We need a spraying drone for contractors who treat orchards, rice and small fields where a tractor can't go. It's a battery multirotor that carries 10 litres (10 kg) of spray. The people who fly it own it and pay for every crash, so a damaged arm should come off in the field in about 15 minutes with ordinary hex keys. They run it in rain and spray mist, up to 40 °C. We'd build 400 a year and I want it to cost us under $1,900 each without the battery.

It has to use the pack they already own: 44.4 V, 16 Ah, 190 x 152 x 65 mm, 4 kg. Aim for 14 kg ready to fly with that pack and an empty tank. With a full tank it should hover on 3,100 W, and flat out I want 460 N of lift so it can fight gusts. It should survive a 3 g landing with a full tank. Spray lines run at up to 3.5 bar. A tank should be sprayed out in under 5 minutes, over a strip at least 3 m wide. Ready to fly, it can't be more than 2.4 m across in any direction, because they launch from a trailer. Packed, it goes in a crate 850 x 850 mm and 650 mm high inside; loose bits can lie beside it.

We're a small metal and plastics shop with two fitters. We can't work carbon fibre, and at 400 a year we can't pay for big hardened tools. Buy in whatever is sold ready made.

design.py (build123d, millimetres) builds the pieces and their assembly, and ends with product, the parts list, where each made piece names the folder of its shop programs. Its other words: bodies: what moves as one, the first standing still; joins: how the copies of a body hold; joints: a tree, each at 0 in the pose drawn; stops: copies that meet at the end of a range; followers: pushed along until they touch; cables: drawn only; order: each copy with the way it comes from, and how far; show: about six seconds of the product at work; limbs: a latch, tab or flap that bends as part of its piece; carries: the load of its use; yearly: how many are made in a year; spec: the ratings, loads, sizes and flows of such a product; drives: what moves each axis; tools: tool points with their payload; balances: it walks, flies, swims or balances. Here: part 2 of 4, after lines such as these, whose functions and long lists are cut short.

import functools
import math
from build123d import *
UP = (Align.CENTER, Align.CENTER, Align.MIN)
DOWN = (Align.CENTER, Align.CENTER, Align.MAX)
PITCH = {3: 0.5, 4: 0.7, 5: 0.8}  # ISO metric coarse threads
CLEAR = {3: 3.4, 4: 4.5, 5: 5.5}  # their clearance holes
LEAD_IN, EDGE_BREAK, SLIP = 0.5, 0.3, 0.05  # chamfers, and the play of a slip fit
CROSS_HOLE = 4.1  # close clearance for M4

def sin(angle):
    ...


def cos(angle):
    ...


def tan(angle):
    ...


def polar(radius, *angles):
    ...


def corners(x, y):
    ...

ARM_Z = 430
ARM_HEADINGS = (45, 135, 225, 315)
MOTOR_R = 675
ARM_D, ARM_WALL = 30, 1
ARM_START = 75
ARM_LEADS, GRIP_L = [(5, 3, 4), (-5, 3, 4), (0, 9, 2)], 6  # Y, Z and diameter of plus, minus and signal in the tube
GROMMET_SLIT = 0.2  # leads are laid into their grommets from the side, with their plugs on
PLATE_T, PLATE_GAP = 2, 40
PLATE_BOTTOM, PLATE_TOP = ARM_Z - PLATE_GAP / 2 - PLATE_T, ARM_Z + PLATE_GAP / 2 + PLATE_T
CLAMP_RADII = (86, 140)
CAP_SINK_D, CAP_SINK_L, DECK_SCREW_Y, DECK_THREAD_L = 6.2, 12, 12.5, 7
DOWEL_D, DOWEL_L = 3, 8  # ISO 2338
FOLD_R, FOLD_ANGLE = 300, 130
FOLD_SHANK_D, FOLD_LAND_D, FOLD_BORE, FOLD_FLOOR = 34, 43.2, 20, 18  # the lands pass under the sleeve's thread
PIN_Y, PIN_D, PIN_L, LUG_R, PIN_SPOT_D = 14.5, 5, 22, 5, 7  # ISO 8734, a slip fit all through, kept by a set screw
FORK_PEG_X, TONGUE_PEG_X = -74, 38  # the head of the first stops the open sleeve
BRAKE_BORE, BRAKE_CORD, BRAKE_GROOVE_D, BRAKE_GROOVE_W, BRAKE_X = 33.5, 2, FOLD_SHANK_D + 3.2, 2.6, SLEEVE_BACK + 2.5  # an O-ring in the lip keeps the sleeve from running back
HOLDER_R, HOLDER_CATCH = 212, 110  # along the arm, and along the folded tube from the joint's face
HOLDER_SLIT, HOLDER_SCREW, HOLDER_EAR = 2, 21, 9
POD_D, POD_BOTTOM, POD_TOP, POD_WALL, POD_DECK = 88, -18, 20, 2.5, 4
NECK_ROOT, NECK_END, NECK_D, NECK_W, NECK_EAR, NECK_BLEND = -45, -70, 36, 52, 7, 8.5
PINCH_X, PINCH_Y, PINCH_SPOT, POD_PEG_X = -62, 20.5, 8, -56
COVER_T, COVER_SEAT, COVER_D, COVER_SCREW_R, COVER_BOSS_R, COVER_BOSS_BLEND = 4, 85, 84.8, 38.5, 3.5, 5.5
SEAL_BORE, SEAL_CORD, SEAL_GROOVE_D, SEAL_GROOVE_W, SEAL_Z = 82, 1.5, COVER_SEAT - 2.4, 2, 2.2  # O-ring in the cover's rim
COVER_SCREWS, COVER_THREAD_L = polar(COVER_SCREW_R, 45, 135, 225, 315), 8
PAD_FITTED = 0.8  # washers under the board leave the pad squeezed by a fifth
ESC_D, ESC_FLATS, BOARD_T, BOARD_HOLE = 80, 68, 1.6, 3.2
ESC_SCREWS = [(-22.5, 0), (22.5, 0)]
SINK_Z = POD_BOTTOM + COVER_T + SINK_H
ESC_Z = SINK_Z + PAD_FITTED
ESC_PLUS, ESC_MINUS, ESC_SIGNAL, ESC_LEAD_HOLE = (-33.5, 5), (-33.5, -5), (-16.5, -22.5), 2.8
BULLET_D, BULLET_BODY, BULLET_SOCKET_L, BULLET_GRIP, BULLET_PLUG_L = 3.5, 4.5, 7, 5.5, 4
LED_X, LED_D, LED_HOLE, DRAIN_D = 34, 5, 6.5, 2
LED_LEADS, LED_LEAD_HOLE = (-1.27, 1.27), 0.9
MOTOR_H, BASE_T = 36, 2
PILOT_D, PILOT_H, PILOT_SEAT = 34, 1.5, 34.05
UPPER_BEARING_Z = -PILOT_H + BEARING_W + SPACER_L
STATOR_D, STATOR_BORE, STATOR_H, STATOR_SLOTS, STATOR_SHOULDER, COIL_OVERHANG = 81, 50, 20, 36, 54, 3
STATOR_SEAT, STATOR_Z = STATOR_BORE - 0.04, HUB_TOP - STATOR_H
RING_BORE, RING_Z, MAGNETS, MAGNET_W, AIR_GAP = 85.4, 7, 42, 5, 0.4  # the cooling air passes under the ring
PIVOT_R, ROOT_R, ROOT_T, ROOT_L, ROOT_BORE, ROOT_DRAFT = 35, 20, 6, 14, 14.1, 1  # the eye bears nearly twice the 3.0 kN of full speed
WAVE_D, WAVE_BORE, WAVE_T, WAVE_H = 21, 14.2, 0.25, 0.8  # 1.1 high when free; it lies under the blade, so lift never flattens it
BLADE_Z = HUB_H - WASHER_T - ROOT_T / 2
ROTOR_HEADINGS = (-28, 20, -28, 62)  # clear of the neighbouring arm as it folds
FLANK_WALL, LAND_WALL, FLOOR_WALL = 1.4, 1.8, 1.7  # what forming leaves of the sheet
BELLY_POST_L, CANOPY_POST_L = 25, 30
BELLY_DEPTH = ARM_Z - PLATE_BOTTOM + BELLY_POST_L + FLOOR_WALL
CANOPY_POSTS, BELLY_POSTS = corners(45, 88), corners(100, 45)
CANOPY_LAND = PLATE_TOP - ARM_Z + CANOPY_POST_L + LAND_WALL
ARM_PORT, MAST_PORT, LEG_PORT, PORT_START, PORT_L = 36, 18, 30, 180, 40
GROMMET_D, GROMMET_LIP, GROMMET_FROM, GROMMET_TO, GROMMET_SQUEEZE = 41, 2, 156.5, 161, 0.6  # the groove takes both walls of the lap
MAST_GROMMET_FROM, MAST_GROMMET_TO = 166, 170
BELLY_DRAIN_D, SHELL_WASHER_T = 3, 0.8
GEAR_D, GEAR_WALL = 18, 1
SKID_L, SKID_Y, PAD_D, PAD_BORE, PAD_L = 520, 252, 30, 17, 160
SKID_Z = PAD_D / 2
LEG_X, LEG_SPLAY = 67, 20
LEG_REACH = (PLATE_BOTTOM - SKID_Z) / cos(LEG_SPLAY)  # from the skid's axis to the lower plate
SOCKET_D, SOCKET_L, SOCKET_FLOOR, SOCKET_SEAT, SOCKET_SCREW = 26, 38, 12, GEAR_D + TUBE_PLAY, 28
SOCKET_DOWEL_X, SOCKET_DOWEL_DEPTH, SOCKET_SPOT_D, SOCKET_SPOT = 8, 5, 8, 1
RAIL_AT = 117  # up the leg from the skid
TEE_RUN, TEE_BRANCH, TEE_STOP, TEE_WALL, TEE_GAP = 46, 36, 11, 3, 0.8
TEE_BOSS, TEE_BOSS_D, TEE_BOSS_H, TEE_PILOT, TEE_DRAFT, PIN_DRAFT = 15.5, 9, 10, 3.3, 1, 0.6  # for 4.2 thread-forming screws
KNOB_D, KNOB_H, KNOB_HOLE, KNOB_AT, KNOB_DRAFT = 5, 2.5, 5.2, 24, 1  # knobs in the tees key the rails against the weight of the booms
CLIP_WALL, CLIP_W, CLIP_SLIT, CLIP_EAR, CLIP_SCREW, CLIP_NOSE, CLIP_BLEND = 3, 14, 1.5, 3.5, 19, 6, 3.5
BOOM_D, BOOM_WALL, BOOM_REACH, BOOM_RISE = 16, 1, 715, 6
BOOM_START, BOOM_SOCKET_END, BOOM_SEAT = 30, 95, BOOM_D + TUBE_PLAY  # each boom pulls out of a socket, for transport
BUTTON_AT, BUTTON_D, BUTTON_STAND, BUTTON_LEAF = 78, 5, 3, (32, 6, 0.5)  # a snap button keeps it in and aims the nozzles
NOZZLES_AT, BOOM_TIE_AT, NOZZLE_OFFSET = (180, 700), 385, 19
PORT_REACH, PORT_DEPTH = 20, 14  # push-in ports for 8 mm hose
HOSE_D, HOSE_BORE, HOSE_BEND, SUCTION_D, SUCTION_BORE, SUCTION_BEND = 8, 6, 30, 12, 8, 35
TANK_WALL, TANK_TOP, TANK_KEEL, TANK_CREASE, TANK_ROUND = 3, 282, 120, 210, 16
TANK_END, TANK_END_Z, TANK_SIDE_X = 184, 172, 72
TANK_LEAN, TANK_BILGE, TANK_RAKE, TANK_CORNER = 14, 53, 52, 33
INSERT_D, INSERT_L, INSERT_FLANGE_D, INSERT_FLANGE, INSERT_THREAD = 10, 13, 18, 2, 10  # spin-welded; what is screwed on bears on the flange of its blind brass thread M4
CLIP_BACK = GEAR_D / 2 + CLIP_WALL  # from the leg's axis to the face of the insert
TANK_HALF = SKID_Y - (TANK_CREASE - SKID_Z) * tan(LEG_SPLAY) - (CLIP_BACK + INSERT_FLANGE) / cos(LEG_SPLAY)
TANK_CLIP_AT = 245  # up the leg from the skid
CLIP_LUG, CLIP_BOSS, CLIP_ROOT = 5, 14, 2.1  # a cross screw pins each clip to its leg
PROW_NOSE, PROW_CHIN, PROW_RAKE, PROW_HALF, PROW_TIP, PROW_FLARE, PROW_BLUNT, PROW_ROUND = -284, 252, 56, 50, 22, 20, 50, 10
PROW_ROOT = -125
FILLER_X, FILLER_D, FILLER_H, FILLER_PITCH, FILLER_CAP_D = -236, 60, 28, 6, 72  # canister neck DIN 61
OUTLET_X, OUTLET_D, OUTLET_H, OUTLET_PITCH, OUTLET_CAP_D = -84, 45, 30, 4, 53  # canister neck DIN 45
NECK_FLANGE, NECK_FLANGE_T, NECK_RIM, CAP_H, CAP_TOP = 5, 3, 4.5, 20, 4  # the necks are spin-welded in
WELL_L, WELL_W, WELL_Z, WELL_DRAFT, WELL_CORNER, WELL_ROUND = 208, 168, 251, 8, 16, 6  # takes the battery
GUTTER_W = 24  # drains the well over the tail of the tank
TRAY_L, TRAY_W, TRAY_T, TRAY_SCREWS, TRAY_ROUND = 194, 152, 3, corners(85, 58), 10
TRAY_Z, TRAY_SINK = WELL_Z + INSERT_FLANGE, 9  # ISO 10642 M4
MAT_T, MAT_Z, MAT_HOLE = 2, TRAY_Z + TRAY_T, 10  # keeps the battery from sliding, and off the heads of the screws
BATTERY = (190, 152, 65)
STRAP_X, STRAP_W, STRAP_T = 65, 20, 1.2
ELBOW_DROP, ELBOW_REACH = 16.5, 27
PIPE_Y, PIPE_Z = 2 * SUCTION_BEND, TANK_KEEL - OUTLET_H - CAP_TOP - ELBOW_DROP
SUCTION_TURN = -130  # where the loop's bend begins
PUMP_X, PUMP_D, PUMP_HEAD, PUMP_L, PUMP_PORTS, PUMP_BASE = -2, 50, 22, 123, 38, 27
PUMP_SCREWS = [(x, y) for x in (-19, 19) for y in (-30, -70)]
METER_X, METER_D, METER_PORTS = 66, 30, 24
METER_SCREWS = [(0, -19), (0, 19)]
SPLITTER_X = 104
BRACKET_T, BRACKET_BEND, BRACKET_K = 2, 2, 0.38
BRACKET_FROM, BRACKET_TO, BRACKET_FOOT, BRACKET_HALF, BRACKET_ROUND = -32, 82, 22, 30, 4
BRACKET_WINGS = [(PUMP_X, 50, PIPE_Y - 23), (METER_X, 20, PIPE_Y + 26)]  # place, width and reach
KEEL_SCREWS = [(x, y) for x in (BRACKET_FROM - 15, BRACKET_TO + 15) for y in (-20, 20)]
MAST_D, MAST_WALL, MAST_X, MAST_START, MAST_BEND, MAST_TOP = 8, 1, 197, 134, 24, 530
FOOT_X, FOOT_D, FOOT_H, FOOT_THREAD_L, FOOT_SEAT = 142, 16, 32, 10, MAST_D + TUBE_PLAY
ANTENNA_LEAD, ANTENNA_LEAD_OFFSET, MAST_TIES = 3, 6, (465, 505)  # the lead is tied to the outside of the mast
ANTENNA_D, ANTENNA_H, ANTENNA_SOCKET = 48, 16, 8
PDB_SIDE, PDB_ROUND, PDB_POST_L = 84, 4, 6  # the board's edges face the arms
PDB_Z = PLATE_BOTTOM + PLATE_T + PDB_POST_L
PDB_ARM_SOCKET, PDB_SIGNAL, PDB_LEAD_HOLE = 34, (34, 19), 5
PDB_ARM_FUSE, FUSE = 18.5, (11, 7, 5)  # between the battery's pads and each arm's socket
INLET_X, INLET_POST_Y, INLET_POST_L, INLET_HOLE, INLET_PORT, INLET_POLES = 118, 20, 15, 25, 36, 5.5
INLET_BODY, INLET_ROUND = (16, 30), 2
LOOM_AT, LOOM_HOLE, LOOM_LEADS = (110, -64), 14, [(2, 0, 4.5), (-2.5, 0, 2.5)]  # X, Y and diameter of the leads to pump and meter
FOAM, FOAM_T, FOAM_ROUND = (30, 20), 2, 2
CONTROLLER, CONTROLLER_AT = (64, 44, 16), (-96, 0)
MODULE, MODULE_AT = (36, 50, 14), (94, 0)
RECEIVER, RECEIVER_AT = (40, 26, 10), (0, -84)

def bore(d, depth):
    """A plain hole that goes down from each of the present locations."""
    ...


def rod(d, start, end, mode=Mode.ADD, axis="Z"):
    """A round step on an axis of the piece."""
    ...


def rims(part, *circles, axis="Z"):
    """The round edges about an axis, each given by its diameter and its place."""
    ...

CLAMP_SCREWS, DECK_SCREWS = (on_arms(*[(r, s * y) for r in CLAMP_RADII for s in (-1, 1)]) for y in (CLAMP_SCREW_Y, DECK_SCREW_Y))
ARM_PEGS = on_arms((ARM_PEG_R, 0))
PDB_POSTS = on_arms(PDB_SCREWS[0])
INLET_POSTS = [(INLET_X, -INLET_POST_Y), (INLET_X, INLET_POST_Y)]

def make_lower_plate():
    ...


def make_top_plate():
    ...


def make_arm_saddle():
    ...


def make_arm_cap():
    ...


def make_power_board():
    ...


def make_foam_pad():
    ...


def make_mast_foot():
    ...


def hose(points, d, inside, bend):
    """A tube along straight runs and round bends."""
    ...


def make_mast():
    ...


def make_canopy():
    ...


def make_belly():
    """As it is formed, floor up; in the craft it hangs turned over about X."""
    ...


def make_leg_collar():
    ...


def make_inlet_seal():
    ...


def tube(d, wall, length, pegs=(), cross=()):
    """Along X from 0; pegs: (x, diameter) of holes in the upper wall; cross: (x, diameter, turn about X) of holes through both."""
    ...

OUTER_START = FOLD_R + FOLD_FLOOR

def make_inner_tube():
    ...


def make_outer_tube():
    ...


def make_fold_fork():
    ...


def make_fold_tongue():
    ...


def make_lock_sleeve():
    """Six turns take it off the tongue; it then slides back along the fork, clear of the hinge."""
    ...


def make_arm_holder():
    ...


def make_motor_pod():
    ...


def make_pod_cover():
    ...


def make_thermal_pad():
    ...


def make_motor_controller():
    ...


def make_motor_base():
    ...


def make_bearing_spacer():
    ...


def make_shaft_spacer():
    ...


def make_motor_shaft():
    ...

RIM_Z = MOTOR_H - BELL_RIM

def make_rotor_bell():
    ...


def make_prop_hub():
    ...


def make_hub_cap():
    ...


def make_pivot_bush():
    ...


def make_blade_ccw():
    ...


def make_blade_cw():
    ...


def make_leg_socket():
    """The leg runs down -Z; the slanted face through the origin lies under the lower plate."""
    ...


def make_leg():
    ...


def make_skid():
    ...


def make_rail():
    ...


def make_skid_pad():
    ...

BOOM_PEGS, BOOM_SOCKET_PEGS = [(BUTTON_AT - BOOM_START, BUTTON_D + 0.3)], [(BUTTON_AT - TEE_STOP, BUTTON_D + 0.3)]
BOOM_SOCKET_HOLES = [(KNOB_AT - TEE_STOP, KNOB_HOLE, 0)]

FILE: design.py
def make_boom():
    return tube(BOOM_D, BOOM_WALL, BOOM_REACH - BOOM_START, BOOM_PEGS)


def make_boom_socket():
    return tube(GEAR_D, (GEAR_D - BOOM_SEAT) / 2, BOOM_SOCKET_END - TEE_STOP, BOOM_SOCKET_PEGS, BOOM_SOCKET_HOLES)


GEAR_KNOBS, BOOM_KNOBS = [KNOB_AT], [0, KNOB_AT]  # along the branch: the boom tee keys its rail too


def tee_seats(knobs):
    """The room of both tubes, less the knobs; the stop for the branch leans by the draft."""
    with BuildPart() as seats:
        rod(GEAR_D, 0, 2 * TEE_BRANCH, axis="Y")
        split(bisect_by=Plane((0, TEE_STOP, GEAR_D / 2), z_dir=(0, cos(TEE_DRAFT), -sin(TEE_DRAFT))))
        rod(GEAR_D, -TEE_RUN, TEE_RUN, axis="X")
        with BuildSketch(Plane.XY.offset(GEAR_D / 2 + 1)):
            with Locations(*[(0, y) for y in knobs]):
                Circle(KNOB_D / 2)
        extrude(amount=-KNOB_H - 1, taper=KNOB_DRAFT, mode=Mode.SUBTRACT)
    return seats.part


def tee_envelope():
    """The face of a half and its drafted ends."""
    with BuildPart() as envelope:
        with BuildSketch(Plane.XY.offset(TEE_GAP / 2)):
            Rectangle(TEE_RUN, 2 * TEE_BRANCH)
        extrude(amount=GEAR_D, taper=TEE_DRAFT)
    return envelope.part


def tee_half(knobs):
    """One of two like halves: the through tube runs along X, the branch along +Y. Each half has one screw's seat and the other's pilot."""
    seats, envelope = tee_seats(knobs), tee_envelope()
    with BuildPart() as half:
        rod(GEAR_D + 2 * TEE_WALL, -TEE_RUN, TEE_RUN, axis="X")
        rod(GEAR_D + 2 * TEE_WALL, 0, 2 * TEE_BRANCH, axis="Y")
        with BuildSketch(Plane.XY.offset(TEE_GAP / 2)):  # web between the tubes and the bosses
            Rectangle(2 * TEE_BOSS, TEE_BOSS, align=(Align.CENTER, Align.MIN))
        extrude(amount=TEE_BOSS_H / 2, taper=TEE_DRAFT)
        with BuildSketch(Plane.XY.offset(TEE_GAP / 2)):
            with Locations((-TEE_BOSS, TEE_BOSS), (TEE_BOSS, TEE_BOSS)):
                Circle(TEE_BOSS_D / 2)
        extrude(amount=TEE_BOSS_H - TEE_GAP / 2, taper=TEE_DRAFT)
        add(envelope, mode=Mode.INTERSECT)
        add(seats, mode=Mode.SUBTRACT)
        with BuildSketch(Plane.XY.offset(TEE_GAP / 2)):  # cored by drafted pins
            with Locations((TEE_BOSS, TEE_BOSS)):
                Circle(CLEAR[4] / 2)
            with Locations((-TEE_BOSS, TEE_BOSS)):
                Circle(TEE_PILOT / 2)
        extrude(amount=TEE_BOSS_H, taper=-PIN_DRAFT, mode=Mode.SUBTRACT)
    return half.part


def make_gear_tee():
    return tee_half(GEAR_KNOBS)


def make_boom_tee():
    return tee_half(BOOM_KNOBS)


CLIP_FRONT = CLIP_SLIT / 2 + CLIP_EAR


def nozzle_clip_outline():
    """A ring with its ears along +X."""
    with BuildSketch() as outline:
        Circle(BOOM_D / 2 + CLIP_WALL)
        Rectangle(CLIP_SCREW + CLIP_NOSE, 2 * CLIP_FRONT, align=(Align.MIN, Align.CENTER))
        fillet(outline.vertices().group_by(Axis.X)[-1], 1.5)
        fillet([v for v in outline.vertices() if 0 < v.X < BOOM_D], CLIP_BLEND)
    return outline.sketch


def make_nozzle_clip():
    """One screw through both ears draws the ring shut and holds the nozzle."""
    with BuildPart() as clip:
        extrude(nozzle_clip_outline(), amount=CLIP_W / 2, both=True)
        Hole((BOOM_D + SLIP) / 2)
        Box(2 * CLIP_SCREW, CLIP_SLIT, CLIP_W, align=(Align.MIN, Align.CENTER, Align.CENTER), mode=Mode.SUBTRACT)
        with Locations(Plane.XZ.offset(BOOM_D)):
            with Locations((CLIP_SCREW, 0)):
                bore(CLEAR[4], 2 * BOOM_D)
    return clip.part


def tank_clip_outline():
    """A closed ring, thickened toward +X for the cross screw's thread, with a lug that lies on the tank's insert."""
    with BuildSketch() as outline:
        Circle(CLIP_BACK)
        with Locations((CLIP_BOSS - CLIP_BACK, 0)):
            Circle(CLIP_BACK)
            Rectangle(CLIP_BOSS - CLIP_BACK, 2 * CLIP_BACK, align=(Align.MAX, Align.CENTER))
        with Locations((0, CLIP_BACK)):
            Rectangle(CLIP_SCREW + CLIP_NOSE, CLIP_LUG, align=(Align.MIN, Align.MAX))
        fillet(outline.vertices().group_by(Axis.X)[-1], 1.5)
        fillet([v for v in outline.vertices() if 0 < v.X < CLIP_BOSS and abs(v.Y - CLIP_BACK + CLIP_LUG) < 0.01], CLIP_ROOT)
    return outline.sketch


def make_tank_clip():
    with BuildPart() as clip:
        extrude(tank_clip_outline(), amount=CLIP_W / 2, both=True)
        Hole(SOCKET_SEAT / 2)
        with Locations(Plane((-CLIP_BACK, 0, 0), z_dir=(-1, 0, 0))):
            bore(SOCKET_SPOT_D, SOCKET_SPOT)
            bore(CROSS_HOLE, CLIP_BACK)
            bore(4, CLIP_BACK + CLIP_BOSS)
        with Locations(Plane((CLIP_SCREW, CLIP_BACK, 0), z_dir=(0, 1, 0))):
            bore(CLEAR[4], CLIP_LUG)
    return clip.part


# ---------------------------------------------------------------- tank

def facing(heading, rise):
    return cos(rise) * cos(heading), cos(rise) * sin(heading), sin(rise)


def faceted(facets, radius, wall):
    """A block cut by planes, each a point and the way it faces, with all its edges rounded."""
    with BuildPart() as body:
        Box(1000, 1000, 1000)
        for point, way in facets:
            split(bisect_by=Plane(point, z_dir=way).offset(-radius), keep=Keep.BOTTOM)
        offset(amount=radius - wall, kind=Kind.ARC)
    return body.part


FILLER, OUTLET = Pos(FILLER_X, 0, TANK_TOP), Pos(OUTLET_X, 0, TANK_KEEL) * Rot(180, 0, 0)


@functools.cache
def tank_body(wall=0.0):
    """The solid that fills the mould, or with wall the room for the liquid."""
    top = ((0, 0, TANK_TOP), (0, 0, 1))
    hull = [top, ((0, 0, TANK_KEEL), (0, 0, -1))]
    prow = [top, ((PROW_ROOT, 0, 0), (1, 0, 0)), ((0, 0, TANK_END_Z), (0, 0, -1)), ((PROW_NOSE, 0, 0), (-1, 0, 0)), ((PROW_NOSE, 0, PROW_CHIN), facing(180, -PROW_RAKE))]
    for s in (1, -1):
        hull += [((0, s * TANK_HALF, TANK_CREASE), facing(90 * s, rise)) for rise in (LEG_SPLAY, -TANK_BILGE)]
        hull += [((s * TANK_END, 0, TANK_END_Z), facing(90 - 90 * s, rise)) for rise in (TANK_LEAN, -TANK_RAKE)]
        hull += [((s * TANK_SIDE_X, t * TANK_HALF, TANK_CREASE), facing(t * (90 - s * TANK_CORNER), TANK_LEAN)) for t in (1, -1)]
        prow += [((FILLER_X, s * PROW_HALF, 0), facing(s * (90 + PROW_FLARE), 0)), ((PROW_NOSE, s * PROW_TIP, 0), facing(s * (90 + PROW_BLUNT), 0))]
    hull, prow = faceted(hull, TANK_ROUND, wall), faceted(prow, PROW_ROUND, wall)
    spread = wall * tan(45 - WELL_DRAFT / 2)
    with BuildPart() as body:
        add(hull)
        with BuildSketch(Plane.XY.offset(WELL_Z - wall)):
            RectangleRounded(WELL_L + 2 * spread, WELL_W + 2 * spread, WELL_CORNER + spread)
        extrude(amount=TANK_TOP - WELL_Z + 10, taper=-WELL_DRAFT, mode=Mode.SUBTRACT)
        fillet(body.faces().sort_by(Axis.Z)[-1].inner_wires()[0].edges(), WELL_ROUND - wall)
        fillet(body.faces().filter_by(Plane.XY).filter_by_position(Axis.Z, WELL_Z - wall - 0.1, WELL_Z - wall + 0.1)[0].edges(), WELL_ROUND + wall)
        with BuildSketch(Plane.YZ.offset(WELL_L / 2 - 2 * WELL_ROUND)) as gutter:
            with Locations((0, WELL_Z - wall)):
                Trapezoid(GUTTER_W + 2 * spread, TANK_TOP - WELL_Z + 10, 90 + WELL_DRAFT, align=(Align.CENTER, Align.MIN))
            fillet(gutter.vertices().group_by(Axis.Y)[0], WELL_ROUND + wall)
        extrude(amount=TANK_END, mode=Mode.SUBTRACT)
        add(prow)
    return body.part


def side(k):
    """One side of the landing gear: X along its skid, Z up its legs, Y toward the tank."""
    return Rot(0, 0, 180 * k) * Pos(0, -SKID_Y, SKID_Z) * Rot(-LEG_SPLAY, 0, 0)


# the seats of the inserts on the tank's skin, Z outward: for the clips, the pump bracket and the tray
INSERT_SEATS = ([side(k) * Pos(s * (LEG_X - CLIP_SCREW), CLIP_BACK + INSERT_FLANGE, TANK_CLIP_AT) * Rot(90, 0, 0) for k in (0, 1) for s in (-1, 1)]
                + [Pos(x, y, TANK_KEEL) * Rot(180, 0, 0) for x, y in KEEL_SCREWS] + [Pos(x, y, WELL_Z) for x, y in TRAY_SCREWS])
MOUTHS = [(FILLER, FILLER_D - NECK_RIM), (OUTLET, OUTLET_D - NECK_RIM)]


def make_tank():
    with BuildPart() as tank:
        add(tank_body())
        add(tank_body(TANK_WALL), mode=Mode.SUBTRACT)
        for place, d in MOUTHS:
            with Locations(place):
                bore(d, 2 * TANK_WALL)
        with Locations(*INSERT_SEATS):
            bore(INSERT_D, 2 * TANK_WALL)
    return tank.part


def make_battery_tray():
    with BuildPart() as tray:
        with BuildSketch():
            RectangleRounded(TRAY_L, TRAY_W, TRAY_ROUND)
        extrude(amount=TRAY_T)
        with Locations(*[(x, y, TRAY_T) for x, y in TRAY_SCREWS]):
            CounterSinkHole(CLEAR[4] / 2, TRAY_SINK / 2, counter_sink_angle=90)
    return tray.part


def make_battery_mat():
    with BuildPart() as mat:
        with BuildSketch():
            RectangleRounded(TRAY_L, TRAY_W, TRAY_ROUND)
            with Locations(*TRAY_SCREWS):
                Circle(MAT_HOLE / 2, mode=Mode.SUBTRACT)
        extrude(amount=MAT_T)
    return mat.part


BRACKET_TOP, BRACKET_Z = TANK_KEEL - INSERT_FLANGE, PIPE_Z + PUMP_BASE
PUMP_HOLES, METER_HOLES = [(PUMP_X + x, PIPE_Y + y) for x, y in PUMP_SCREWS], [(METER_X + x, PIPE_Y + y) for x, y in METER_SCREWS]
BRACKET_HOLES = PUMP_HOLES + METER_HOLES


def make_pump_bracket():
    """A hat section: its feet lie on the inserts of the keel, and pump and meter hang under its floor."""
    floor, foot = BRACKET_Z + BRACKET_T / 2, BRACKET_TOP - BRACKET_T / 2
    with BuildPart() as bracket:
        with BuildSketch(Plane.XZ):
            with BuildLine():
                FilletPolyline((BRACKET_FROM - BRACKET_FOOT, foot), (BRACKET_FROM, foot), (BRACKET_FROM, floor), (BRACKET_TO, floor),
                               (BRACKET_TO, foot), (BRACKET_TO + BRACKET_FOOT, foot), radius=BRACKET_BEND + BRACKET_T / 2)
            trace(line_width=BRACKET_T)
        extrude(amount=BRACKET_HALF, both=True)
        with BuildSketch(Plane.XY.offset(BRACKET_Z)):
            for x, width, reach in BRACKET_WINGS:
                with Locations((x, 0)):
                    RectangleRounded(width, reach, BRACKET_ROUND, align=(Align.CENTER, Align.MIN))
        extrude(amount=BRACKET_T)
        fillet([e for e in bracket.edges().filter_by(Axis.Z) if not BRACKET_FROM - BRACKET_FOOT + 1 < e.center().X < BRACKET_TO + BRACKET_FOOT - 1], BRACKET_ROUND)
        with Locations(*BRACKET_HOLES, *KEEL_SCREWS):
            Hole(CLEAR[4] / 2)
    return bracket.part


# ---------------------------------------------------------------- bought parts

HEADS = {"ISO4762": {3: (5.5, 3), 4: (7, 4), 5: (8.5, 5)}, "ISO7380": {3: (5.7, 1.65), 4: (7.6, 2.2), 5: (9.5, 2.75)}, "TAPPING": {4.2: (8, 3.1)}}


@functools.cache
def make_screw(standard, d, length):
    with BuildPart() as screw:
        rod(d, -length, 0)
        top = 0
        if standard in HEADS:
            across, top = HEADS[standard][d]
            rod(across, 0, top)
            fillet(rims(screw, (across, top)), 0.1 * d if standard == "ISO4762" else 0.8 * top)
        elif standard == "ISO10642":
            Cone(d / 2, 1.12 * d, 0.62 * d, align=DOWN)
        with BuildSketch(Plane.XY.offset(top)):
            RegularPolygon(0.3 * d if standard == "ISO4026" else 0.38 * d, 6)
        extrude(amount=-0.4 * d, mode=Mode.SUBTRACT)
    return screw.part


@functools.cache
def make_ring(outside, inside, height):
    """Washers, round spacers and the rings of a bearing."""
    with BuildPart() as ring:
        rod(outside, 0, height)
        Hole(inside / 2)
    return ring.part


STUD_L, STUD_UNDERCUT, STANDOFF_FLATS, STANDOFF_THREAD = 6, 0.75, 5.5, 4.5


def make_standoff():
    with BuildPart() as standoff:
        Cylinder(0.59 * STANDOFF_FLATS, PDB_POST_L, align=UP)
        chamfer(standoff.edges().filter_by(GeomType.CIRCLE), 0.08 * STANDOFF_FLATS)  # turned ends, which cut the hexagon's corners
        with BuildSketch():
            RegularPolygon(STANDOFF_FLATS / 2, 6, major_radius=False, rotation=30)
        extrude(amount=PDB_POST_L, mode=Mode.INTERSECT)
        rod(3, PDB_POST_L - STANDOFF_THREAD, PDB_POST_L, Mode.SUBTRACT)
        rod(3 - 1.3 * PITCH[3], -STUD_UNDERCUT, 0)
        rod(3, -STUD_L, -STUD_UNDERCUT)
        chamfer(standoff.edges().group_by(Axis.Z)[0], EDGE_BREAK)
    return standoff.part


def make_wave_washer():
    rise = (WAVE_H - WAVE_T) / 2
    inner, outer = (Edge.make_spline([(d / 2 * cos(a), d / 2 * sin(a), rise * (1 + cos(3 * a))) for a in range(0, 360, 10)], periodic=True) for d in (WAVE_BORE, WAVE_D))
    with BuildPart() as washer:
        extrude(Face.make_surface_from_curves(inner, outer), amount=WAVE_T, dir=(0, 0, 1))
    return washer.part


def make_dowel(d, length):
    with BuildPart() as dowel:
        rod(d, 0, length)
        chamfer(dowel.edges().filter_by(GeomType.CIRCLE), EDGE_BREAK)
    return dowel.part


@functools.cache
def make_stator_core():
    with BuildPart() as core:
        with BuildSketch():
            Circle(STATOR_D / 2)
            Circle(STATOR_D / 2 - 1.2, mode=Mode.SUBTRACT)
            with PolarLocations(STATOR_D / 2, STATOR_SLOTS, 180 / STATOR_SLOTS):
                Rectangle(4, 1.8, mode=Mode.SUBTRACT)
            with PolarLocations(STATOR_D / 2 - 0.6, STATOR_SLOTS):
                Rectangle(13, 2.4, align=(Align.MAX, Align.CENTER))
            Circle(STATOR_BORE / 2 + 3.5)
            Circle(STATOR_BORE / 2, mode=Mode.SUBTRACT)
        extrude(amount=STATOR_H)
    return core.part


def make_stator_winding():
    inner, outer = STATOR_BORE / 2 + 4, STATOR_D / 2 - 1.6
    with BuildPart() as winding:
        with BuildSketch(Plane.YZ.offset(inner)):  # one coil round its tooth
            with Locations((0, STATOR_H / 2)):
                SlotOverall(STATOR_H + 2 * COIL_OVERHANG, 4.8, rotation=90)
                Rectangle(2.4, STATOR_H, mode=Mode.SUBTRACT)
        coil = extrude(amount=outer - inner, mode=Mode.PRIVATE)
        with PolarLocations(0, STATOR_SLOTS):
            add(coil)
        with BuildSketch(Plane.XY.offset(-COIL_OVERHANG + 0.5)):  # the links from coil to coil
            Circle(inner + 6)
            Circle(inner + 3, mode=Mode.SUBTRACT)
        extrude(amount=1.5)
    return winding.part


def make_magnet_ring():
    with BuildPart() as ring:
        rod(POD_D, RING_Z, RIM_Z)
        Hole(RING_BORE / 2)
        with BuildSketch(Plane.XY.offset(STATOR_Z)):
            with PolarLocations(STATOR_D / 2 + AIR_GAP, MAGNETS):
                Rectangle(2, MAGNET_W, align=(Align.MIN, Align.CENTER))
        extrude(amount=STATOR_H)
    return ring.part


def make_led():
    with BuildPart() as led:
        rod(5.8, 0, 1)
        rod(LED_D, 1, 8.6)
        with Locations(*[(x, 0) for x in LED_LEADS]):
            Box(0.5, 0.5, 4, align=DOWN)
        fillet(rims(led, (LED_D, 8.6)), 2.4)
    return led.part


def make_o_ring(inside, cord):
    with BuildPart() as ring:
        Torus((inside + cord) / 2, cord / 2)
    return ring.part


def slit_ways(ways, reach):
    """A hole for each lead, given by its place and diameter, and a slit from there outward."""
    with BuildSketch() as cut:
        for x, y, d in ways:
            with Locations((x, y)):
                Circle(d / 2)
                Rectangle(reach, GROMMET_SLIT, rotation=math.degrees(math.atan2(y, x)), align=(Align.MIN, Align.CENTER))
    return cut.sketch


def make_grommet(outside, hole, inside, groove, lip, leads=()):
    ways = slit_ways(leads, outside) if leads else None
    with BuildPart() as grommet:
        rod(outside, -lip, 0)
        rod(hole, 0, groove)
        rod(outside, groove, groove + lip)
        fillet(rims(grommet, (outside, -lip), (outside, groove + lip)), lip * 0.6)
        if inside:
            Hole(inside / 2)
        if leads:
            extrude(ways, amount=groove + lip, both=True, mode=Mode.SUBTRACT)
    return grommet.part


def make_lead_grip():
    """It shuts the end of an arm tube and takes the pull off the solder joints."""
    ways = slit_ways(ARM_LEADS, ARM_D)
    with BuildPart() as grip:
        with BuildSketch(Plane.YZ):
            Circle(ARM_D / 2 - ARM_WALL + 0.25)
            add(ways, mode=Mode.SUBTRACT)
        extrude(amount=GRIP_L)
    return grip.part


def make_phase_socket():
    """Z = 0 lies on the board."""
    with BuildPart() as socket:
        rod(ESC_LEAD_HOLE - 0.2, -BOARD_T, 0)
        rod(BULLET_BODY, 0, BULLET_SOCKET_L)
        rod(BULLET_D, BULLET_SOCKET_L - BULLET_GRIP - 0.5, BULLET_SOCKET_L, Mode.SUBTRACT)
    return socket.part


def make_phase_plug():
    with BuildPart() as plug:
        rod(BULLET_D + PLUG_GRIP, -BULLET_GRIP, 0)
        rod(BULLET_BODY, 0, BULLET_PLUG_L)
        chamfer(plug.edges().group_by(Axis.Z)[0], LEAD_IN)
    return plug.part


def make_snap_button():
    """A hairpin leaf in the boom; its button looks up."""
    length, width, thick = BUTTON_LEAF
    seat = math.sqrt((BOOM_D - 2 * BOOM_WALL) ** 2 - width ** 2) / 2  # the leaf's edges bear on the bore
    z, flat = seat - thick / 2, BUTTON_D / 2 + 2
    back = flat + thick / 2 - length
    with BuildPart() as button:
        with BuildSketch(Plane.XZ):
            with BuildLine():
                FilletPolyline((flat, z), (-flat, z), (back, 2.4), (back, -2.4), (-flat, -z), (flat, -z), radius=1.8)
            trace(line_width=thick)
        extrude(amount=width / 2, both=True)
        rod(BUTTON_D, seat, BOOM_D / 2 + BUTTON_STAND)
        fillet(rims(button, (BUTTON_D, BOOM_D / 2 + BUTTON_STAND)), 0.4 * BUTTON_D)
    return button.part


def make_tube_plug(d, wall):
    with BuildPart() as plug:
        rod(d, 0, 3)
        fillet(rims(plug, (d, 3)), 1.5)
        rod(d - 2 * wall - 2.4, -11, 0)
        for z in (-3, -6, -9):  # ribs, which bend over in the tube
            rod(d - 2 * wall + 0.4, z - 0.9, z)
        rod(d - 2 * wall - 4.8, -11, 0, Mode.SUBTRACT)
    return plug.part


XT60, PLUG_GRIP = (16, 15.6, 8.2), 0.04


def make_arm_socket():
    """XT60PW, lying; it opens to +X and is keyed by two chamfers."""
    with BuildPart() as socket:
        Box(*XT60, align=UP)
        with BuildSketch(Plane.YZ.offset(XT60[0] / 2)) as mouth:
            with Locations((0, XT60[2] / 2)):
                Rectangle(13.6, 6.2)
            chamfer(mouth.vertices().group_by(Axis.X)[-1], 1.8)
        extrude(amount=-7, mode=Mode.SUBTRACT)
    return socket.part


def make_arm_plug():
    with BuildPart() as plug:
        with Locations((XT60[0] / 2 + 5, 0, 0)):
            Box(10, *XT60[1:], align=UP)
        chamfer(plug.edges().filter_by(Axis.X).group_by(Axis.Y)[-1], 2)
        with BuildSketch(Plane.YZ.offset(XT60[0] / 2)) as nose:
            with Locations((0, XT60[2] / 2)):
                Rectangle(13.6 + PLUG_GRIP, 6.2 + PLUG_GRIP)
            chamfer(nose.vertices().group_by(Axis.X)[-1], 1.8)
        extrude(amount=-7)
    return plug.part


def make_arm_fuse():
    """Z = 0 lies on the board."""
    with BuildPart() as fuse:
        Box(*FUSE, align=UP)
        chamfer(fuse.edges().filter_by(Axis.X), EDGE_BREAK)
    return fuse.part


def inlet_nose(grip=0.0):
    with BuildSketch() as nose:
        Rectangle(12 + grip, 26 + grip)
        chamfer(nose.vertices().group_by(Axis.Y)[-1], 3)
    return nose.sketch


INLET_MOUTH, INLET_TOP, PLUG_L = -12, 8, 24


def make_battery_socket():
    """Z = 0 is the top of its flange; it opens downward."""
    with BuildPart() as socket:
        with BuildSketch():
            SlotOverall(2 * INLET_POST_Y + 12, 18, rotation=90)
        extrude(amount=-3)
        with BuildSketch(Plane.XY.offset(INLET_MOUTH)):
            RectangleRounded(*INLET_BODY, INLET_ROUND)
        extrude(amount=INLET_TOP - INLET_MOUTH)
        extrude(Pos(0, 0, INLET_MOUTH) * inlet_nose(), amount=10, dir=(0, 0, 1), mode=Mode.SUBTRACT)
        with Locations((0, -INLET_POST_Y), (0, INLET_POST_Y)):
            Hole(CLEAR[3] / 2)
    return socket.part


def make_battery_plug():
    with BuildPart() as plug:
        with BuildSketch():
            RectangleRounded(*INLET_BODY, 3)
        extrude(amount=-PLUG_L)
        with Locations(*[(x, 0, -z) for x in (-8, 8) for z in (10, 14, 18)]):  # grips
            Box(1.6, 18, 1.6, mode=Mode.SUBTRACT)
        extrude(inlet_nose(PLUG_GRIP), amount=10, dir=(0, 0, 1))
    return plug.part


def make_module(size, ports):
    """A cased board, with its row of sockets in each end."""
    with BuildPart() as case:
        Box(*size, align=UP)
        fillet(case.edges().filter_by(Axis.Z), 3)
        chamfer(case.faces().sort_by(Axis.Z)[-1].edges(), 1)
        with Locations((0, 0, size[2] / 2)):
            with GridLocations(size[0], 9, 2, ports):
                Box(4, 7, 4, mode=Mode.SUBTRACT)
    return case.part


def make_antenna():
    with BuildPart() as antenna:
        rod(ANTENNA_D, 0, ANTENNA_H)
        fillet(rims(antenna, (ANTENNA_D, ANTENNA_H)), 7)
        fillet(rims(antenna, (ANTENNA_D, 0)), 2)
        rod(MAST_D + 5, -ANTENNA_SOCKET, 0)
        rod(MAST_D + 0.1, -ANTENNA_SOCKET, 0, Mode.SUBTRACT)
    return antenna.part


def make_battery():
    with BuildPart() as battery:
        Box(*BATTERY, align=UP)
        fillet(battery.edges(), 5)
    return battery.part


def make_strap():
    with BuildPart() as strap:
        with BuildSketch(Plane.YZ) as loop:
            Rectangle(BATTERY[1], BATTERY[2] + MAT_T + TRAY_T, align=(Align.CENTER, Align.MIN))
            fillet(loop.vertices().group_by(Axis.Y)[-1], 5)
            held = loop.face()
            offset(amount=STRAP_T)
            add(held, mode=Mode.SUBTRACT)
        extrude(amount=STRAP_W / 2, both=True)
    return strap.part


def make_insert():
    with BuildPart() as insert:
        rod(INSERT_FLANGE_D, 0, INSERT_FLANGE)
        rod(INSERT_D, INSERT_FLANGE - INSERT_L, 0)
        with Locations((0, 0, INSERT_FLANGE)):
            bore(4, INSERT_THREAD)
    return insert.part


def make_neck(d, height):
    """Z = 0 lies on the tank's skin."""
    with BuildPart() as neck:
        rod(d - NECK_RIM, -TANK_WALL, 0)
        rod(d + 2 * NECK_FLANGE, 0, NECK_FLANGE_T)
        rod(d, NECK_FLANGE_T, height)
        Hole(d / 2 - NECK_RIM)
        fillet(rims(neck, (d, NECK_FLANGE_T), (d + 2 * NECK_FLANGE, NECK_FLANGE_T)), 2)
    return neck.part


def make_cap(outside, thread, port):
    """Z = 0 lies on the neck's rim."""
    with BuildPart() as cap:
        rod(outside, CAP_TOP - CAP_H, CAP_TOP)
        fillet(rims(cap, (outside, CAP_TOP)), 2.5)
        with Locations((0, 0, CAP_TOP - CAP_H)):
            with PolarLocations(outside / 2 + 2, 24):
                Cylinder(2.8, CAP_H, align=UP, mode=Mode.SUBTRACT)
        rod(thread, CAP_TOP - CAP_H, 0, Mode.SUBTRACT)
        if port > 5:  # a boss for the elbow, with the strainer's basket on it
            rod(port + 7, -22, 0)
            rod(port, -20, CAP_TOP, Mode.SUBTRACT)
            with Locations((0, 0, -12)):
                with PolarLocations(port / 2, 8):
                    Box(port, 1.5, 12, mode=Mode.SUBTRACT)
        else:
            Hole(port / 2)  # vent
    return cap.part


def port(place, d, across):
    """A push-in port; place is its mouth, with Z outward."""
    with Locations(place):
        Cylinder(across / 2 - 1, 2, align=DOWN)
        with Locations((0, 0, -2)):
            Cylinder(across / 2, PORT_REACH - 2, align=DOWN)
        bore(d, PORT_DEPTH)


def mouth(x, y, z=0):
    return Plane((x, y, z), z_dir=(x, y, 0))


G_QUARTER = 13.16  # G1/4


def make_elbow():
    with BuildPart() as elbow:
        with BuildSketch():
            RegularPolygon(8.5, 6, major_radius=False)
        extrude(amount=-5.5)
        rod(G_QUARTER, 0, 7)
        rod(17, -ELBOW_DROP, -5.5)
        with Locations((0, 0, -ELBOW_DROP)):
            Sphere(10)
        port(mouth(ELBOW_REACH, 0, -ELBOW_DROP), SUCTION_D, 19)
        rod(8, -ELBOW_DROP - 4, 7, Mode.SUBTRACT)
        with Locations(mouth(ELBOW_REACH, 0, -ELBOW_DROP)):
            bore(7.6, ELBOW_REACH)
    return elbow.part


BARB_L = 12


def pump_foot(y):
    with Locations((0, y, PUMP_BASE)):
        Box(PUMP_D - 3, 10, 14, align=DOWN)
    with Locations(*[(x, y, PUMP_BASE) for x, at in PUMP_SCREWS if at == y]):
        bore(4, 8)


def make_pump_head():
    """The ports lie along X; the motor points to -Y."""
    with BuildPart() as head:
        with BuildSketch(Plane.ZX):
            RectangleRounded(PUMP_D, PUMP_D + 2, 9)
        extrude(amount=PUMP_HEAD, both=True)
        chamfer(head.faces().sort_by(Axis.Y)[-1].edges(), 3)
        with Locations(Plane.ZX.offset(PUMP_HEAD)):  # sunk screws
            with Locations(*corners(15, 16)):
                bore(6, 2)
        rod(SUCTION_BORE + 0.5, -PUMP_PORTS, 0, axis="X")
        rod(HOSE_BORE + 0.5, 0, PUMP_PORTS, axis="X")
        rod(6, -PUMP_PORTS, 0, Mode.SUBTRACT, "X")
        rod(4.5, 0, PUMP_PORTS, Mode.SUBTRACT, "X")
        rod(34, -5, 5, Mode.SUBTRACT, "Y")  # valve chamber
        rod(34, -PUMP_HEAD, -8, Mode.SUBTRACT, "Y")
    return head.part


def make_pump_motor():
    end = PUMP_HEAD - PUMP_L
    with BuildPart() as motor:
        rod(PUMP_D - 2, end, -PUMP_HEAD, axis="Y")
        fillet(rims(motor, (PUMP_D - 2, end), axis="Y"), 4)
        for y in sorted({y for _, y in PUMP_SCREWS}):
            pump_foot(y)
        rod(34, -28, -PUMP_HEAD, Mode.SUBTRACT, "Y")
        rod(25, -84, -38, Mode.SUBTRACT, "Y")
        rod(6.1, -93, -PUMP_HEAD, Mode.SUBTRACT, "Y")
    return motor.part


def make_pump_rotor():
    with BuildPart() as rotor:
        rod(6, -92.9, -18, axis="Y")
        rod(24, -83.9, -38.1, axis="Y")
        with Locations(Plane((0, -18, 0), z_dir=(sin(6), cos(6), 0))):  # wobble plate
            Cylinder(15, 6)
    return rotor.part


METER_STEM = SPLITTER_X - METER_X - PORT_REACH + PORT_DEPTH


def make_flow_meter():
    with BuildPart() as meter:
        rod(METER_D - 4, -12, 12)
        chamfer(rims(meter, (METER_D - 4, -12)), 2)
        rod(METER_D - 12, 12, PUMP_BASE - 8)
        with BuildSketch(Plane.XY.offset(PUMP_BASE)):
            SlotOverall(48, METER_D - 10, rotation=90)
        extrude(amount=-8)
        with Locations(*METER_SCREWS):
            Hole(2)
        rod(6.5, -METER_PORTS, 0, axis="X")
        rod(HOSE_D, 0, METER_STEM, axis="X")
        rod(4.5, -METER_PORTS, METER_STEM, Mode.SUBTRACT, "X")
        rod(18, -5, 5, Mode.SUBTRACT)
    return meter.part


def make_splitter():
    with BuildPart() as tee:
        for x, y in ((-PORT_REACH, 0), (0, -PORT_REACH), (0, PORT_REACH)):
            port(mouth(x, y), HOSE_D, 15 if y else 14)
        with Locations(mouth(-PORT_REACH, 0)):
            bore(HOSE_D, PORT_DEPTH)
            bore(5, PORT_REACH)
        rod(HOSE_D, PORT_REACH - PORT_DEPTH, PORT_REACH, Mode.SUBTRACT, "Y")
        rod(HOSE_D, -PORT_REACH, PORT_DEPTH - PORT_REACH, Mode.SUBTRACT, "Y")
        rod(HOSE_BORE, -PORT_REACH, PORT_REACH, Mode.SUBTRACT, "Y")
    return tee.part


NOZZLE_BOSS, NOZZLE_VALVE, NOZZLE_SEAT, NOZZLE_CAP = NOZZLE_OFFSET - CLIP_FRONT, -54, -82, -70


def make_nozzle_body(through):
    """The hose runs along X; the anti-drip valve looks toward the craft."""
    with BuildPart() as body:
        rod(15, -PORT_REACH + 2, PORT_REACH - 2 if through else 9, axis="X")
        rod(13, -PORT_REACH, PORT_REACH if through else 0, axis="X")
        rod(14, NOZZLE_SEAT, 0)
        rod(19, NOZZLE_CAP, NOZZLE_VALVE + 14)
        with Locations(mouth(-28, 0, NOZZLE_VALVE)):
            Cylinder(11, 12, align=DOWN)
            Cylinder(8, 28, align=DOWN)
        with Locations(mouth(0, NOZZLE_BOSS, -CLIP_SCREW)):
            Cylinder(5.5, NOZZLE_BOSS, align=DOWN)
            bore(4, 10)
        for x in (-PORT_REACH, PORT_REACH)[:1 + through]:
            with Locations(mouth(x, 0)):
                bore(HOSE_D, PORT_DEPTH)
        rod(HOSE_BORE, -PORT_REACH, PORT_REACH if through else 4, Mode.SUBTRACT, "X")
        rod(4, NOZZLE_SEAT, 0, Mode.SUBTRACT)
    return body.part

def make_nozzle_cap():
    with BuildPart() as cap:
        rod(22, NOZZLE_SEAT - 3, NOZZLE_CAP)
        chamfer(rims(cap, (22, NOZZLE_SEAT - 3)), 3)
        with Locations((0, 0, NOZZLE_CAP)):  # wings
            Box(3, 28, 10, align=DOWN)
        rod(9, NOZZLE_SEAT - 8, NOZZLE_SEAT)
        rod(14, NOZZLE_SEAT, NOZZLE_CAP, Mode.SUBTRACT)
        rod(3, NOZZLE_SEAT - 7, NOZZLE_SEAT, Mode.SUBTRACT)
        with Locations((0, 0, NOZZLE_SEAT - 8)):  # the fan's slit
            Box(10, 1.2, 4, mode=Mode.SUBTRACT)
    return cap.part


CLAMP_BAND, CLAMP_BAND_W = 0.5, 5


def make_hose_clamp(d):
    """A one-ear clamp, pinched shut."""
    with BuildPart() as clamp:
        with BuildSketch():
            Circle(d / 2 + CLAMP_BAND)
            with Locations((0, -d / 2 - 1.5)):
                RectangleRounded(5, 3, 1)
                Rectangle(1.5, 1.5, mode=Mode.SUBTRACT)
            Circle(d / 2 - 0.2, mode=Mode.SUBTRACT)
        extrude(amount=CLAMP_BAND_W / 2, both=True)
    return clamp.part


def make_cable_tie(tube_d, lead_d, apart, band_w, band_t):
    """Round a tube at the origin and the hose or lead beside it."""
    (x, y), = polar(1, math.degrees(math.acos((tube_d - lead_d) / 2 / apart)))
    with BuildPart() as tie:
        for more, mode in ((band_t, Mode.ADD), (0, Mode.SUBTRACT)):
            big, small = tube_d / 2 + more, lead_d / 2 + more
            with BuildSketch():
                Polygon((big * x, -big * y), (apart + small * x, -small * y), (apart + small * x, small * y), (big * x, big * y), align=None)
                Circle(big)
                with Locations((apart, 0)):
                    Circle(small)
            extrude(amount=band_w / 2, both=True, mode=mode)
        with Locations((0, tube_d / 2 + band_t / 2, 0)):
            Box(band_w + 2, band_w, band_w + 3, align=(Align.CENTER, Align.MIN, Align.CENTER))
    return tie.part


# ---------------------------------------------------------------- places

def at(x, y, z, way=(0, 0, 1), along=None):
    return Plane((x, y, z), x_dir=along, z_dir=way).location


def over(spots, z):
    return [Pos(x, y, z) for x, y in spots]


def under(spots, z):
    return [Pos(x, y, z) * Rot(180, 0, 0) for x, y in spots]


def each(frames, *places):
    return [frame * place for frame in frames for place in places]


def point(place, x=0, y=0, z=0):
    return [round(v, 3) for v in (place * Pos(x, y, z)).position]


def way(place, x, y, z):
    return [round(v, 5) for v in (place * Pos(x, y, z)).position - place.position]


ARMS = [Rot(0, 0, a) * Pos(0, 0, ARM_Z) for a in ARM_HEADINGS]
FOLDS = each(ARMS, Pos(FOLD_R, 0, 0))
HOLDERS = each(ARMS, Pos(HOLDER_R, 0, 0))
PODS = each(ARMS, Pos(MOTOR_R, 0, 0))
MOTORS = each(PODS, Pos(0, 0, POD_TOP))
ROTORS = [motor * Rot(0, 0, blades - arm) for motor, blades, arm in zip(MOTORS, ROTOR_HEADINGS, ARM_HEADINGS)]
HUBS = each(ROTORS, Pos(0, 0, MOTOR_H))
BLADES = each(HUBS, *[Rot(0, 0, a) * Pos(PIVOT_R, 0, BLADE_Z) for a in (0, 180)])
PDB = Rot(0, 0, ARM_HEADINGS[0]) * Pos(0, 0, PDB_Z)
ARM_SOCKETS = each([PDB], *[Rot(0, 0, 90 * k) * Pos(PDB_ARM_SOCKET, 0, BOARD_T) for k in range(4)])
ARM_FUSES = each([PDB], *[Rot(0, 0, 90 * k) * Pos(PDB_ARM_FUSE, 0, BOARD_T) for k in range(4)])
INLET = Pos(INLET_X, 0, PLATE_BOTTOM - INLET_POST_L)
SIDES = [side(0), side(1)]
LEGS = each(SIDES, Pos(-LEG_X, 0, 0), Pos(LEG_X, 0, 0))
SOCKETS = each(LEGS, Pos(0, 0, LEG_REACH))
TANK_CLIPS = each(SIDES, Pos(-LEG_X, 0, TANK_CLIP_AT), Pos(LEG_X, 0, TANK_CLIP_AT) * Rot(0, 180, 0))
BOOMS = each(SIDES, Pos(0, 0, RAIL_AT) * Rot(LEG_SPLAY, 0, -90) * Rot(0, -BOOM_RISE, 0))
BOTH_HALVES = (Location(), Rot(0, 180, 0))
SKID_TEES = each(each(LEGS, Rot(90, 0, 0)), *BOTH_HALVES)
RAIL_TEES = each(each(SIDES, *[at(s * LEG_X, 0, RAIL_AT, (0, -s, 0), (0, 0, 1)) for s in (-1, 1)]), *BOTH_HALVES)
BOOM_TEES = each(each(BOOMS, Rot(0, 0, -90)), *BOTH_HALVES)
NOZZLES = each(BOOMS, *[Pos(x, -NOZZLE_OFFSET, 0) for x in NOZZLES_AT])
PIPE = Pos(0, PIPE_Y, PIPE_Z)
PUMP, METER, SPLITTER = each([PIPE], Pos(PUMP_X, 0, 0), Pos(METER_X, 0, 0), Pos(SPLITTER_X, 0, 0))
ALONG_X = Plane.YZ.location
PORT_FLOOR = PORT_REACH - PORT_DEPTH
SUCTION_FROM, SUCTION_TO, PRESSURE_FROM = OUTLET_X - ELBOW_REACH + PORT_DEPTH, PUMP_X - PUMP_PORTS + BARB_L, PUMP_X + PUMP_PORTS - BARB_L
DECK = [CONTROLLER_AT, MODULE_AT, RECEIVER_AT]


def make_suction_hose():
    with BuildPart() as loop:
        with BuildLine(Plane.XY.offset(PIPE_Z)) as path:
            Line((SUCTION_FROM, 0), (SUCTION_TURN, 0))
            JernArc((SUCTION_TURN, 0), (-1, 0), SUCTION_BEND, -180)
            Line((SUCTION_TURN, PIPE_Y), (SUCTION_TO, PIPE_Y))
        with BuildSketch(Plane((SUCTION_FROM, 0, PIPE_Z), z_dir=(-1, 0, 0))):
            Circle(SUCTION_D / 2)
            Circle(SUCTION_BORE / 2, mode=Mode.SUBTRACT)
        sweep(path=path.wire())
    return loop.part


def make_feed_hose(k):
    """From the splitter, under the rail, to the inner nozzle of one side."""
    s, boom = 2 * k - 1, BOOMS[k]
    dip = [(s * NOZZLE_OFFSET, s * y, 92) for y in (185, 250)]
    rise = [tuple((boom * Pos(x, -NOZZLE_OFFSET, 0)).position) for x in (95, NOZZLES_AT[0] - PORT_FLOOR)]
    return hose([(SPLITTER_X, PIPE_Y + s * PORT_FLOOR, PIPE_Z), (SPLITTER_X, s * 115, PIPE_Z), *dip, *rise], HOSE_D, HOSE_BORE, HOSE_BEND)


if __name__ == "__main__":
    saddle, cap, peg, inner_tube, outer_tube = make_arm_saddle(), make_arm_cap(), make_dowel(DOWEL_D, DOWEL_L), make_inner_tube(), make_outer_tube()
    fork, tongue, fold_pin, sleeve, holder = make_fold_fork(), make_fold_tongue(), make_dowel(PIN_D, PIN_L), make_lock_sleeve(), make_arm_holder()
    sleeve_brake, cover_seal, phase_socket, phase_plug = make_o_ring(BRAKE_BORE, BRAKE_CORD), make_o_ring(SEAL_BORE, SEAL_CORD), make_phase_socket(), make_phase_plug()
    pod, cover, thermal_pad, controller, led = make_motor_pod(), make_pod_cover(), make_thermal_pad(), make_motor_controller(), make_led()
    base, spacer, shaft, bell = make_motor_base(), make_bearing_spacer(), make_motor_shaft(), make_rotor_bell()
    shaft_spacer, wave_washer, standoff = make_shaft_spacer(), make_wave_washer(), make_standoff()
    core, winding, magnet_ring = make_stator_core(), make_stator_winding(), make_magnet_ring()
    hub, hub_cap, bush, blade_ccw, blade_cw = make_prop_hub(), make_hub_cap(), make_pivot_bush(), make_blade_ccw(), make_blade_cw()
    socket, leg, skid, rail, skid_pad, boom = make_leg_socket(), make_leg(), make_skid(), make_rail(), make_skid_pad(), make_boom()
    gear_tee, boom_tee, tank_clip, nozzle_clip = make_gear_tee(), make_boom_tee(), make_tank_clip(), make_nozzle_clip()
    boom_socket, snap_button, leg_collar = make_boom_socket(), make_snap_button(), make_leg_collar()
    arm_socket, arm_fuse, arm_plug, foam_pad, strap, insert = make_arm_socket(), make_arm_fuse(), make_arm_plug(), make_foam_pad(), make_strap(), make_insert()
    hose_tie, lead_tie = make_cable_tie(BOOM_D, HOSE_D, NOZZLE_OFFSET, 4.8, 1.2), make_cable_tie(MAST_D, ANTENNA_LEAD, ANTENNA_LEAD_OFFSET, 2.5, 1)
    inner_nozzle, outer_nozzle, nozzle_cap = make_nozzle_body(True), make_nozzle_body(False), make_nozzle_cap()
    skid_plug, boom_plug = make_tube_plug(GEAR_D, GEAR_WALL), make_tube_plug(BOOM_D, BOOM_WALL)
    arm_grommet, lead_grip = make_grommet(GROMMET_D, ARM_PORT + GROMMET_SQUEEZE, ARM_D - 0.5, GROMMET_TO - GROMMET_FROM, GROMMET_LIP), make_lead_grip()
    mast_grommet = make_grommet(MAST_PORT + 4, MAST_PORT + GROMMET_SQUEEZE, MAST_D - 0.3, MAST_GROMMET_TO - MAST_GROMMET_FROM, GROMMET_LIP, [(0, ANTENNA_LEAD_OFFSET, ANTENNA_LEAD)])
    loom_grommet = make_grommet(LOOM_HOLE + 4, LOOM_HOLE, 0, PLATE_T, GROMMET_LIP, LOOM_LEADS)
    boom_hose = make_ring(HOSE_D, HOSE_BORE, NOZZLES_AT[1] - NOZZLES_AT[0] - 2 * PORT_FLOOR)
    bearings = each(MOTORS, Pos(0, 0, -PILOT_H), Pos(0, 0, UPPER_BEARING_Z))
    lamps = each(PODS, *under([(LED_X, 0)], ESC_Z))
    plate_face, belly_floor = PLATE_BOTTOM + PLATE_T, ARM_Z - BELLY_DEPTH
    assembly = Compound(children=[
        Pos(0, 0, PLATE_BOTTOM) * make_lower_plate(),  # Lower plate-1
        Pos(0, 0, PLATE_TOP - PLATE_T) * make_top_plate(),  # Top plate-1
        *[p * saddle for p in each(ARMS, *[at(r, 0, 0, (1, 0, 0), (0, 1, 0)) for r in CLAMP_RADII])],  # Arm saddle
        *[p * cap for p in each(ARMS, *[at(r, 0, 0, (1, 0, 0), (0, -1, 0)) for r in CLAMP_RADII])],  # Arm cap
        *[p * make_screw("ISO4762", 3, 10) for p in under(CLAMP_SCREWS, PLATE_BOTTOM)],  # Saddle screw
        *[p * make_screw("ISO4762", 3, 16) for p in over(CLAMP_SCREWS, PLATE_TOP - PLATE_T - CAP_SINK_L)],  # Clamp screw
        *[p * make_screw("ISO4762", 3, 8) for p in over(DECK_SCREWS, PLATE_TOP)],  # Deck screw
        *[p * make_screw("ISO4762", 3, 10) for p in over(ARM_PEGS, PLATE_TOP)],  # Arm peg
        PDB * make_power_board(),  # Power board-1
        *[p * standoff for p in over(PDB_POSTS, plate_face)],  # Board standoff
        *[p * make_screw("ISO4762", 3, 5) for p in over(PDB_POSTS, PDB_Z + BOARD_T)],  # Board screw
        *[p * make_ring(5.5, 3, 4) for p in under(PDB_POSTS, PLATE_BOTTOM)],  # Board nut
        *[p * arm_socket for p in ARM_SOCKETS],  # Arm socket
        *[p * arm_fuse for p in ARM_FUSES],  # Arm fuse
        *[p * arm_plug for p in ARM_SOCKETS],  # Arm plug
        *[p * make_ring(6, 3, INLET_POST_L) for p in under(INLET_POSTS, PLATE_BOTTOM)],  # Socket post
        INLET * make_battery_socket(),  # Battery socket-1
        *[p * make_screw("ISO4762", 3, 8) for p in under(INLET_POSTS, PLATE_BOTTOM - INLET_POST_L - 3)],  # Socket screw
        *[p * make_ring(6, 3, BELLY_POST_L) for p in under(BELLY_POSTS, PLATE_BOTTOM)],  # Belly post
        *[p * make_ring(6, 3, CANOPY_POST_L) for p in over(CANOPY_POSTS, PLATE_TOP)],  # Canopy post
        *[p * make_screw("ISO4762", 3, 8) for p in over(BELLY_POSTS + INLET_POSTS, plate_face) + under(CANOPY_POSTS, PLATE_TOP - PLATE_T)],  # Post screw
        Pos(0, 0, ARM_Z) * Rot(180, 0, 0) * make_belly(),  # Belly-1
        Pos(0, 0, ARM_Z) * make_canopy(),  # Canopy-1
        *[p * make_screw("ISO7380", 3, 8) for p in under(BELLY_POSTS, belly_floor - SHELL_WASHER_T) + over(CANOPY_POSTS, ARM_Z + CANOPY_LAND + SHELL_WASHER_T)],  # Shell screw
        *[p * make_ring(8, 3, 1) for p in under(BELLY_POSTS, belly_floor) + over(CANOPY_POSTS, ARM_Z + CANOPY_LAND)],  # Sealing washer
        Pos(INLET_X, 0, belly_floor + FLOOR_WALL) * make_inlet_seal(),  # Inlet seal-1
        Pos(MAST_GROMMET_FROM, 0, ARM_Z) * ALONG_X * mast_grommet,  # Mast grommet-1
        *[p * arm_grommet for p in each(ARMS, Pos(GROMMET_FROM, 0, 0) * ALONG_X)],  # Arm grommet
        Pos(*LOOM_AT, belly_floor) * loom_grommet,  # Loom grommet-1
        Pos(*LOOM_AT, PLATE_BOTTOM) * loom_grommet,  # Plate grommet-1
        Pos(INLET_X, 0, PLATE_BOTTOM) * make_grommet(INLET_HOLE + 6, INLET_HOLE, INLET_HOLE - 6, PLATE_T, GROMMET_LIP),  # Inlet grommet-1
        *[p * lead_grip for p in each(ARMS, Pos(ARM_START, 0, 0), Pos(MOTOR_R + NECK_ROOT - GRIP_L, 0, 0))],  # Lead grip
        *[p * foam_pad for p in over(DECK, PLATE_TOP)],  # Foam pad
        Pos(*CONTROLLER_AT, PLATE_TOP + FOAM_T) * make_module(CONTROLLER, 4),  # Flight controller-1
        Pos(*MODULE_AT, PLATE_TOP + FOAM_T) * make_module(MODULE, 2),  # Power module-1
        Pos(*RECEIVER_AT, PLATE_TOP + FOAM_T) * make_module(RECEIVER, 1),  # Receiver-1
        Pos(FOOT_X, 0, plate_face) * make_mast_foot(),  # Mast foot-1
        under([(FOOT_X, 0)], PLATE_BOTTOM)[0] * make_screw("ISO4762", 4, 10),  # Foot screw-1
        Pos(FOOT_X, 0, ARM_Z + MAST_D / 2 + 8) * make_screw("ISO4026", 4, 8),  # Mast screw-1
        Pos(0, 0, ARM_Z) * make_mast(),  # Mast-1
        *[at(MAST_X, 0, z, along=(-1, 0, 0)) * lead_tie for z in MAST_TIES],  # Lead tie
        Pos(MAST_X, 0, MAST_TOP) * make_antenna(),  # Antenna-1
        *[p * inner_tube for p in each(ARMS, Pos(ARM_START, 0, 0))],  # Inner tube
        *[p * fork for p in FOLDS],  # Fold fork
        *[p * tongue for p in FOLDS],  # Fold tongue
        *[p * fold_pin for p in each(FOLDS, Pos(0, PIN_Y, -PIN_L / 2))],  # Fold pin
        *[p * make_screw("ISO4026", 3, 4) for p in each(FOLDS, at(0, PIN_Y + PIN_D / 2 + 4, 0, (0, 1, 0)))],  # Pin screw
        *[p * sleeve for p in each(FOLDS, ALONG_X)],  # Lock sleeve
        *[p * sleeve_brake for p in each(FOLDS, Pos(BRAKE_X, 0, 0) * ALONG_X)],  # Sleeve ring
        *[p * holder for p in HOLDERS],  # Arm holder
        *[p * make_screw("TAPPING", 4.2, 19) for p in each(HOLDERS, Pos(0, -HOLDER_SCREW, HOLDER_EAR))],  # Holder screw
        *[p * outer_tube for p in each(ARMS, Pos(OUTER_START, 0, 0))],  # Outer tube
        *[p * make_screw("ISO4762", 3, 4) for p in each(FOLDS, Pos(FORK_PEG_X, 0, FOLD_SHANK_D / 2))],  # Stop screw
        *[p * make_screw("ISO7380", 3, 4) for p in each(FOLDS, Pos(TONGUE_PEG_X, 0, FOLD_SHANK_D / 2), Pos(MOTOR_R - FOLD_R + POD_PEG_X, 0, NECK_D / 2))],  # Peg screw
        *[p * pod for p in PODS],  # Motor pod
        *[p * make_screw("ISO4762", 4, 16) for p in each(PODS, *over([(PINCH_X, -PINCH_Y), (PINCH_X, PINCH_Y)], NECK_EAR))],  # Pinch screw
        *[p * cover for p in each(PODS, Pos(0, 0, POD_BOTTOM))],  # Pod cover
        *[p * make_screw("ISO7380", 3, 10) for p in each(PODS, *under(COVER_SCREWS, POD_BOTTOM))],  # Cover screw
        *[p * cover_seal for p in each(PODS, Pos(0, 0, POD_BOTTOM + SEAL_Z))],  # Cover seal
        *[p * make_ring(LED_HOLE + 0.2, LED_D - 0.2, COVER_T - 1) for p in each(PODS, Pos(LED_X, 0, POD_BOTTOM + 1))],  # Lamp seal
        *[p * thermal_pad for p in each(PODS, Pos(0, 0, SINK_Z))],  # Thermal pad
        *[p * make_ring(9, 3.2, PAD_FITTED) for p in each(PODS, *over(ESC_SCREWS, SINK_Z))],  # Controller washer
        *[p * controller for p in each(PODS, Pos(0, 0, ESC_Z))],  # Motor controller
        *[p * make_screw("ISO4762", 3, 8) for p in each(PODS, *over(ESC_SCREWS, ESC_Z + BOARD_T))],  # Controller screw
